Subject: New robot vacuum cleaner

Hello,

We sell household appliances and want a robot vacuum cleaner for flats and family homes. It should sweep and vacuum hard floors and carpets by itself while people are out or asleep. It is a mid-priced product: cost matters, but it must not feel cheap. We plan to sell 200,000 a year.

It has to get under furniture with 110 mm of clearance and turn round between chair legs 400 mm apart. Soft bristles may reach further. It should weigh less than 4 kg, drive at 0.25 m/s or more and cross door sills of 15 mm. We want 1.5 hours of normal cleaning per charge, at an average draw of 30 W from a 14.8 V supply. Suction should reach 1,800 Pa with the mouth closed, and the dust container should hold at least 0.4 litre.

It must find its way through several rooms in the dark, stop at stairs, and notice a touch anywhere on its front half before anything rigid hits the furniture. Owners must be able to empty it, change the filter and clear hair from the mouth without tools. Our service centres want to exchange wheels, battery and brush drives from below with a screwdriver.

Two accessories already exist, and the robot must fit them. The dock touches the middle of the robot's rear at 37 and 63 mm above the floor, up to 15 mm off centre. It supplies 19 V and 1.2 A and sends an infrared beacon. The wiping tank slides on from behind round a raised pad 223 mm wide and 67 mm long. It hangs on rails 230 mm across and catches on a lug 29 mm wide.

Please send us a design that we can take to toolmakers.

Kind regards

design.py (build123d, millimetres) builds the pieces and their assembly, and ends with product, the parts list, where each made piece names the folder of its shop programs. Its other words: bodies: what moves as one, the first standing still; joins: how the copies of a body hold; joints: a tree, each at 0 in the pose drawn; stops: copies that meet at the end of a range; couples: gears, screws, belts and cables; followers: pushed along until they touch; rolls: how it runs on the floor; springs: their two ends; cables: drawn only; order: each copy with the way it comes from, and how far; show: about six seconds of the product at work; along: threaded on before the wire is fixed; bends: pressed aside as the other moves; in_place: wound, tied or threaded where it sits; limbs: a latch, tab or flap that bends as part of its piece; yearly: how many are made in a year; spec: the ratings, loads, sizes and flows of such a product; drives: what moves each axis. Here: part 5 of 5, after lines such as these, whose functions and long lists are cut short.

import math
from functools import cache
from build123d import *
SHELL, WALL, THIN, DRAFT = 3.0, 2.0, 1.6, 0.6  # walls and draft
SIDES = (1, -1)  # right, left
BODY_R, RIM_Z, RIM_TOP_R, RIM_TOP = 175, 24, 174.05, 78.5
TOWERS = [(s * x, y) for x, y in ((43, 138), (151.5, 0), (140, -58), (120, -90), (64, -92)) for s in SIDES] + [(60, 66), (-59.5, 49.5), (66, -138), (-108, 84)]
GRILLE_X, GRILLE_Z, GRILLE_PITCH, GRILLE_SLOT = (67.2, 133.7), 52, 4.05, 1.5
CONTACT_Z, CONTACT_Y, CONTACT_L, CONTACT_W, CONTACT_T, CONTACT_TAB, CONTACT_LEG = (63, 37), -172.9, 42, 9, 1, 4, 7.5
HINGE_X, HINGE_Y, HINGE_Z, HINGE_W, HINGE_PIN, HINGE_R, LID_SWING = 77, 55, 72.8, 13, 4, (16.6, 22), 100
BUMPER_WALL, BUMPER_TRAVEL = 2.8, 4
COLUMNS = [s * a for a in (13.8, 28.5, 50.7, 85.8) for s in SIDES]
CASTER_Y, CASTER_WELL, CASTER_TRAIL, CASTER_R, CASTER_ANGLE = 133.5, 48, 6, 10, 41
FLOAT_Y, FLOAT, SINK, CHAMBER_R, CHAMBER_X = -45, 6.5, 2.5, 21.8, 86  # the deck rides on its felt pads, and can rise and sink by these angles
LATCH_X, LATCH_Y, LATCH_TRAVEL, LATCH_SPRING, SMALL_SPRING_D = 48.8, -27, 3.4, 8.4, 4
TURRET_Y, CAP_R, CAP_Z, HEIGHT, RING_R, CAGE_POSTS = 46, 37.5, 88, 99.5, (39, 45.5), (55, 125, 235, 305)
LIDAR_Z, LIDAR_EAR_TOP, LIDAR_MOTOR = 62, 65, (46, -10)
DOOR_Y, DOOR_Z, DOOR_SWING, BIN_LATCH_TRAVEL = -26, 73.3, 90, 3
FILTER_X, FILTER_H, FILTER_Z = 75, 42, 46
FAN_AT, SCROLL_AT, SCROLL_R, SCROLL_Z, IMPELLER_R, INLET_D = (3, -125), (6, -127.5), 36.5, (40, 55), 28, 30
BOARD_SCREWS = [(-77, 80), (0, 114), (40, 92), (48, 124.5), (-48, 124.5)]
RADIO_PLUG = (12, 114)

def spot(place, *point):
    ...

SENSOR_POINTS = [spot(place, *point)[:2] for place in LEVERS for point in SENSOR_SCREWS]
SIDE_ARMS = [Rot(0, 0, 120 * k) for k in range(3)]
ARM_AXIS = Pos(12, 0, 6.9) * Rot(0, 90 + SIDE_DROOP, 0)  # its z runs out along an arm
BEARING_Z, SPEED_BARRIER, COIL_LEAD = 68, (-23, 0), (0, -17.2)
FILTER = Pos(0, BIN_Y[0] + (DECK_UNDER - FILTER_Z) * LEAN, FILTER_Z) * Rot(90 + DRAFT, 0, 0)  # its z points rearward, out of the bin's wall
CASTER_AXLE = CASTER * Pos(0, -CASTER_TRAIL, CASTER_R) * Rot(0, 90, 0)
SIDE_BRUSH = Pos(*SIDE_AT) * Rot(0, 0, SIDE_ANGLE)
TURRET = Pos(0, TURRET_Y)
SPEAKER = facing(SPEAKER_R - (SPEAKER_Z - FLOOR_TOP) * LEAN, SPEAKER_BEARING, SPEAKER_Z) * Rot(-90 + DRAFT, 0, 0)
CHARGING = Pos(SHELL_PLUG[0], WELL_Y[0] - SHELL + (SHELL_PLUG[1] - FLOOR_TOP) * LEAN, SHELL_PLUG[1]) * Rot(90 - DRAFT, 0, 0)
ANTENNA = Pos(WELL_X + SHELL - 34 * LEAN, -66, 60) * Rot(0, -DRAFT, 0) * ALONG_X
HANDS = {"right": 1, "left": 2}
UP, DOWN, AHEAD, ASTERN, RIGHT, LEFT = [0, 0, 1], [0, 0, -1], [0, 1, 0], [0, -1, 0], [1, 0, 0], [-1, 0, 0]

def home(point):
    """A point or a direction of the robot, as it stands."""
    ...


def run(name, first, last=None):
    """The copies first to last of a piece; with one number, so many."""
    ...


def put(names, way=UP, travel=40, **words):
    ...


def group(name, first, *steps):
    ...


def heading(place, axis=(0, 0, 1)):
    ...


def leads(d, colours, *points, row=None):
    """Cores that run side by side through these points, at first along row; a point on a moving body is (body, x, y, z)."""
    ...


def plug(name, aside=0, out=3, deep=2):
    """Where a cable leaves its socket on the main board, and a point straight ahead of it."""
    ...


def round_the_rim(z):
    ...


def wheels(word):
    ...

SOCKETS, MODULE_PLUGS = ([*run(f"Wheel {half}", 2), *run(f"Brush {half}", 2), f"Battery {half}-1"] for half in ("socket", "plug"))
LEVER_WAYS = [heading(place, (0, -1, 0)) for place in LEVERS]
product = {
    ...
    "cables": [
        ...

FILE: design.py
        *leads(0.7, "red black", *(spot(TURRET, *COIL_LEAD, z) for z in (LIDAR_Z, LIDAR_Z + WALL))),
        *leads(0.7, "red black", *(("lidar", *spot(TURRET, 0, y, z)) for y, z in ((COIL_LEAD[1], 70), (COIL_LEAD[1], 76), (-15.8, 79.6), (-12, 81.2)))),
        *leads(0.7, "red grey white brown black black", *plug("dock receiver"), (0, 146, 60), (0, 153, 59)),
        *leads(0.6, "red grey white black", *plug("wall sensor"), (76, 131, 61), (100, 120, 58), (128, 95, 56), (145.5, 74.5, 55), (151.5, 57, 55), (153, 45, 55)),
        *leads(1.1, "red black blue yellow", *plug("fan"), (100, 99, 62), *round_the_rim(61.8), (138, -86, 62), (116, -105, 64), (70, -120, 67.5), (30, FAN_AT[1], 68), (FAN_AT[0] + 14, FAN_AT[1], 68)),
        *leads(1.4, "red black", *plug("charging"), (100, 106, 64), *round_the_rim(65), (139, -88, 65), (124, -101, 61), (112, -96, 56), *(spot(CHARGING, x, 0, 2.8) for x in (15, 11))),
        *[core for colour, up, z in zip(("red", "black"), (0.7, -0.7), CONTACT_Z) for core in leads(
            1.4, colour, *(spot(CHARGING, x, up, 2.8) for x in (-4, -8)), *((x, y, height + up) for x, y, height in ((76, -99, 54), (84, -107, 50), (94, -112, 47), (78, -122, 45), (56, -124, 47), (52, -140, 50))),
            (48, -156, (z + 55) / 2), (32, -165.5, z + 2), (CONTACT_L / 2, -167.5, z))],
        *leads(0.9, "grey grey", *plug("speaker"), (82, 123, 65), (104, 113, 67), *round_the_rim(67.5), (141, -86, 62), (124, -106, 52), spot(SPEAKER, -14, 0, 6)),
        *leads(1.1, "grey", (*RADIO_PLUG, 64), (24, 112, 68), (70, 103, 69.3), (100, 101, 69.3), *round_the_rim(69.2), (142, -72, 68), (124, -71, 63), spot(ANTENNA, 0, 0, 0.4))],
    "order": [
        {"put": ["Chassis-1"]},
        put(SOCKETS), put("Charging socket-1"),
        *[step for k in range(1, 5) for step in (group(f"cliff {k}", f"Cliff housing-{k}", put(run("Cliff window", 2 * k - 1, 2 * k), DOWN)), put(f"@cliff {k}", DOWN))],
        put(run("Cliff sensor", 4)), put(run("Bumper lever", 2)),
        *[step for k, way in zip(HANDS.values(), LEVER_WAYS) for step in (
            put(f"Latch spring-{k}", way, 4), group(f"bumper sensor {k}", f"Bumper sensor housing-{k}", put(f"Bumper light barrier-{k}", DOWN)), put(f"@bumper sensor {k}"))],
        put(run("Sensor screw", len(SENSOR_POINTS))), put(run("Leaf spring", 2)), put(run("Leaf screw", 2)),
        put("Dock receiver-1, Wall sensor-1"), put(run("Receiver screw", 3)),
        put("Front weight-1"), put(run("Weight washer", 2)), put(run("Weight screw", 2)),
        group("inlet", "Inlet duct-1", put("Duct gasket-1", AHEAD), put("Fan gasket-1")), put("@inlet", UP, 60),
        group("fan head", "Fan cover-1", put("Fan motor-1, Fan motor rotor-1"), put(run("Fan motor screw", 3)), put("Impeller-1", DOWN)),
        group("fan", "Fan scroll-1", put("@fan head")),
        put(run("Fan mount", 3)), put("@fan"), put(run("Fan mount", 4, 6)), put(run("Fan washer", 3)), put(run("Fan screw", 3)),
        group("exhaust", "Exhaust duct-1", put("Muffler foam-1", DOWN, 60)), put("@exhaust", UP, 60), put(run("Duct screw", 2)),
        put("Speaker-1"), put("Antenna-1", RIGHT, 10), put("Battery pad-1", DOWN),
        put("Main board-1"), put(run("Board screw", len(BOARD_SCREWS))),
        group("filter", "Filter frame-1", put("Pleated filter-1", heading(FILTER)), put("Filter gasket-1", heading(FILTER)), put("Filter seal-1", heading(FILTER, (0, 0, -1)))),
        group("bin top", "Bin top-1", put("Hinge seal-1", ASTERN)),
        group("bin", "Dust bin-1", put("Bin door-1"), put("Bin latch-1"), put("Latch spring-5"), put("@bin top"), put("@filter", heading(FILTER))),
        put("@bin", UP, 80),  # it really goes in last, and the deck's edge pushes its latch back
        group("lidar rotor", "Lidar rotor-1", put("Power coil-2", DOWN), put("Laser range finder-1"), put(run("Rotor screw", 2))),
        group("lidar", "Lidar base-1", put("Lidar motor-1, Lidar motor shaft-1", DOWN), put(run("Lidar motor screw", 2)), put("Lidar board-1", DOWN),
              put("Power coil-1, Speed light barrier-1"), put("Lidar bearing inner ring-1, Lidar bearing outer ring-1"), put("@lidar rotor"), put("Lidar pulley-1"),
              {"put": ["Lidar belt-1"], "in_place": "wound"},  # it is stretched over both wheels
              put("Lidar hood-1"), put(run("Rotor screw", 3, 5))),
        group("turret", "Turret cage-1", put("Turret cap-1")),
        group("upper shell", "Upper shell-1", put(run("Charging contact", 2), ASTERN), put("Rear trim-1")),
        put("Charging plug-1", LEFT, 7),  # its lead is soldered to the contacts while the shell lies aside, and lets the shell be held 100 mm up
        put("@upper shell", UP, 80), put(run("Shell screw", len(TOWERS)), DOWN, 60),
        put("@lidar", UP, 60), put(run("Lidar screw", 4)), put("@turret"), put(run("Cage screw", 4)),
        group("bumper", "Bumper-1", put("Front window-1", ASTERN), put("Side window-1", LEFT), put("Front trim-1")),
        put("@bumper", AHEAD, 200), put("Bumper strip-1", DOWN), put(run("Bumper screw", len(COLUMNS)), DOWN),
        *wheels("order"),
        group("brush drive", "Brush gear case-1", put("Brush bush-1", RIGHT), put("Gear pin-5", LEFT), put("Brush motor-1, Brush motor shaft-1", RIGHT), put(run("Brush motor screw", 2), LEFT),
              put("Brush output gear-1", LEFT), put("Brush pinion-1", LEFT), put("Second gear-3", LEFT), put("Brush gear cover-1", LEFT), put(run("Brush case screw", 3), LEFT)),
        group("end cap", "Roller end cap-1", put("Roller bearing inner ring-1, Roller bearing outer ring-1", LEFT), put("Roller pin-1", LEFT)),  # an anvil backs the inner ring through the cap
        group("roller", "Roller half-2", put("Roller blade-1", ASTERN), put("@end cap", ASTERN), put("Roller half-1", ASTERN), put("Bristle row-1", ASTERN), put("Bristle row-2", AHEAD)),
        group("brush deck", "Brush deck-1", put("@brush drive", LEFT, 70), put(run("Brush case screw", 4, 5)), put("Suction boot-1"), {"put": ["@roller"], "path": [home((5.5, 0, 0)), [0, 0, -60]]}),
        group("brush module", "Brush guard-1", *[{"put": [f"Guard latch-{k}"], "path": [home((-4.4 * s, 0, 0)), [0, 0, 30]]} for k, s in zip(HANDS.values(), SIDES)],
              put(run("Latch spring", 3, 4), ASTERN), put(run("Guard wire", 2), DOWN), put(["Guard lip-1", *run("Felt pad", 2)], DOWN),
              put("@brush deck", UP, 40, aside={f"Guard latch-{k}": home((-s * (LATCH_TRAVEL - 0.3), 0, 0)) for k, s in zip(HANDS.values(), SIDES)})),
        put("@brush module", DOWN, 80),  # roller and guard really go in last, and come out without a tool
        put("Right deck bracket-1, Left deck bracket-1", DOWN), put(run("Bracket screw", 2), DOWN),
        group("side motor", "Side gear lid-1", put("Side motor-1, Side motor shaft-1"), put(run("Side motor screw", 2), DOWN), put("Motor pinion-3, Steady pin-1", DOWN)),
        group("side drive", "Side gear case-1", put("Side bush-1", DOWN), put(run("Gear pin", 6, 7)), put("Side output gear-1"), put("Side gear-1"), put("First side gear-1"), put("@side motor")),
        put("@side drive", DOWN, 60), put(run("Side drive screw", 3), DOWN),
        put("Battery-1", DOWN, 60), put(MODULE_PLUGS[2:], DOWN), put("Bottom cover-1", DOWN), put(run("Cover screw", 6) + run("Rear cover screw", 2), DOWN),
        group("caster stem", "Caster stem-1", put("Caster bush-1", DOWN)),
        group("caster", "Caster fork-1", put("Caster roller-1", DOWN), put("Caster axle-1", heading(CASTER_AXLE)), put("@caster stem")), put("@caster", DOWN, 60),
        group("side brush", "Side brush-1", *[put([tuft], heading(SIDE_BRUSH * place * ARM_AXIS)) for tuft, place in zip(run("Side bristles", 3), SIDE_ARMS)]),
        put("@side brush", DOWN), put("Side brush screw-1", DOWN),
        group("tool", "Cleaning tool-1", put("Tool blade-1", DOWN), put("Tool bristles-1", LEFT)), put("@tool"),
        group("lid", "Lid-1", put(run("Hinge arm", 2), DOWN)), put("@lid", UP, 60), put(run("Hinge keeper", 2)), put(run("Keeper screw", 2)),
        put("Keypad-1"), put("Front plate-1")],
    "show": [
        {"move": {"lidar": 360, "fan": 720, "side brush": 180, "main brush": 360, "caster": -CASTER_ANGLE}, "seconds": 0.8},
        {"move": {"roll": 450, "caster roller": -2580, "lidar": 1800, "fan": 3600, "side brush": 1260, "main brush": 2520}, "seconds": 2, "steady": True},
        {"move": {"bumper": BUMPER_TRAVEL, "brush deck": FLOAT, "lidar": 2160, "side brush": 1440, "main brush": 2880}, "seconds": 0.4},
        {"move": {"roll": 250, "bumper": 0, "brush deck": 0, "caster": 180 - CASTER_ANGLE, "caster roller": -3720, "lidar": 2880, "fan": 5400, "side brush": 1800, "main brush": 3600}, "seconds": 1.2},
        {"move": {"lid": LID_SWING}, "seconds": 1},
        {"move": {"bin latch": BIN_LATCH_TRAVEL}, "seconds": 0.2},
        {"move": {"bin": 60}, "seconds": 0.8}],
    "spec": {"size": [2 * BODY_R, 2 * BODY_R, HEIGHT], "grams": 3600, "volts": 14.8, "watts": 30, "run_hours": 1.5,
             # The air's way to the filter, and from the filter to the left grille
             "flows": [{"of": "air", "in": home((20, -16, 24)), "out": home((0, -65, FILTER_Z)), "bore": 8},
                       {"of": "air", "in": home((FAN_AT[0], -92, 32)), "out": home((-95, -125, GRILLE_Z)), "bore": 8}]}}
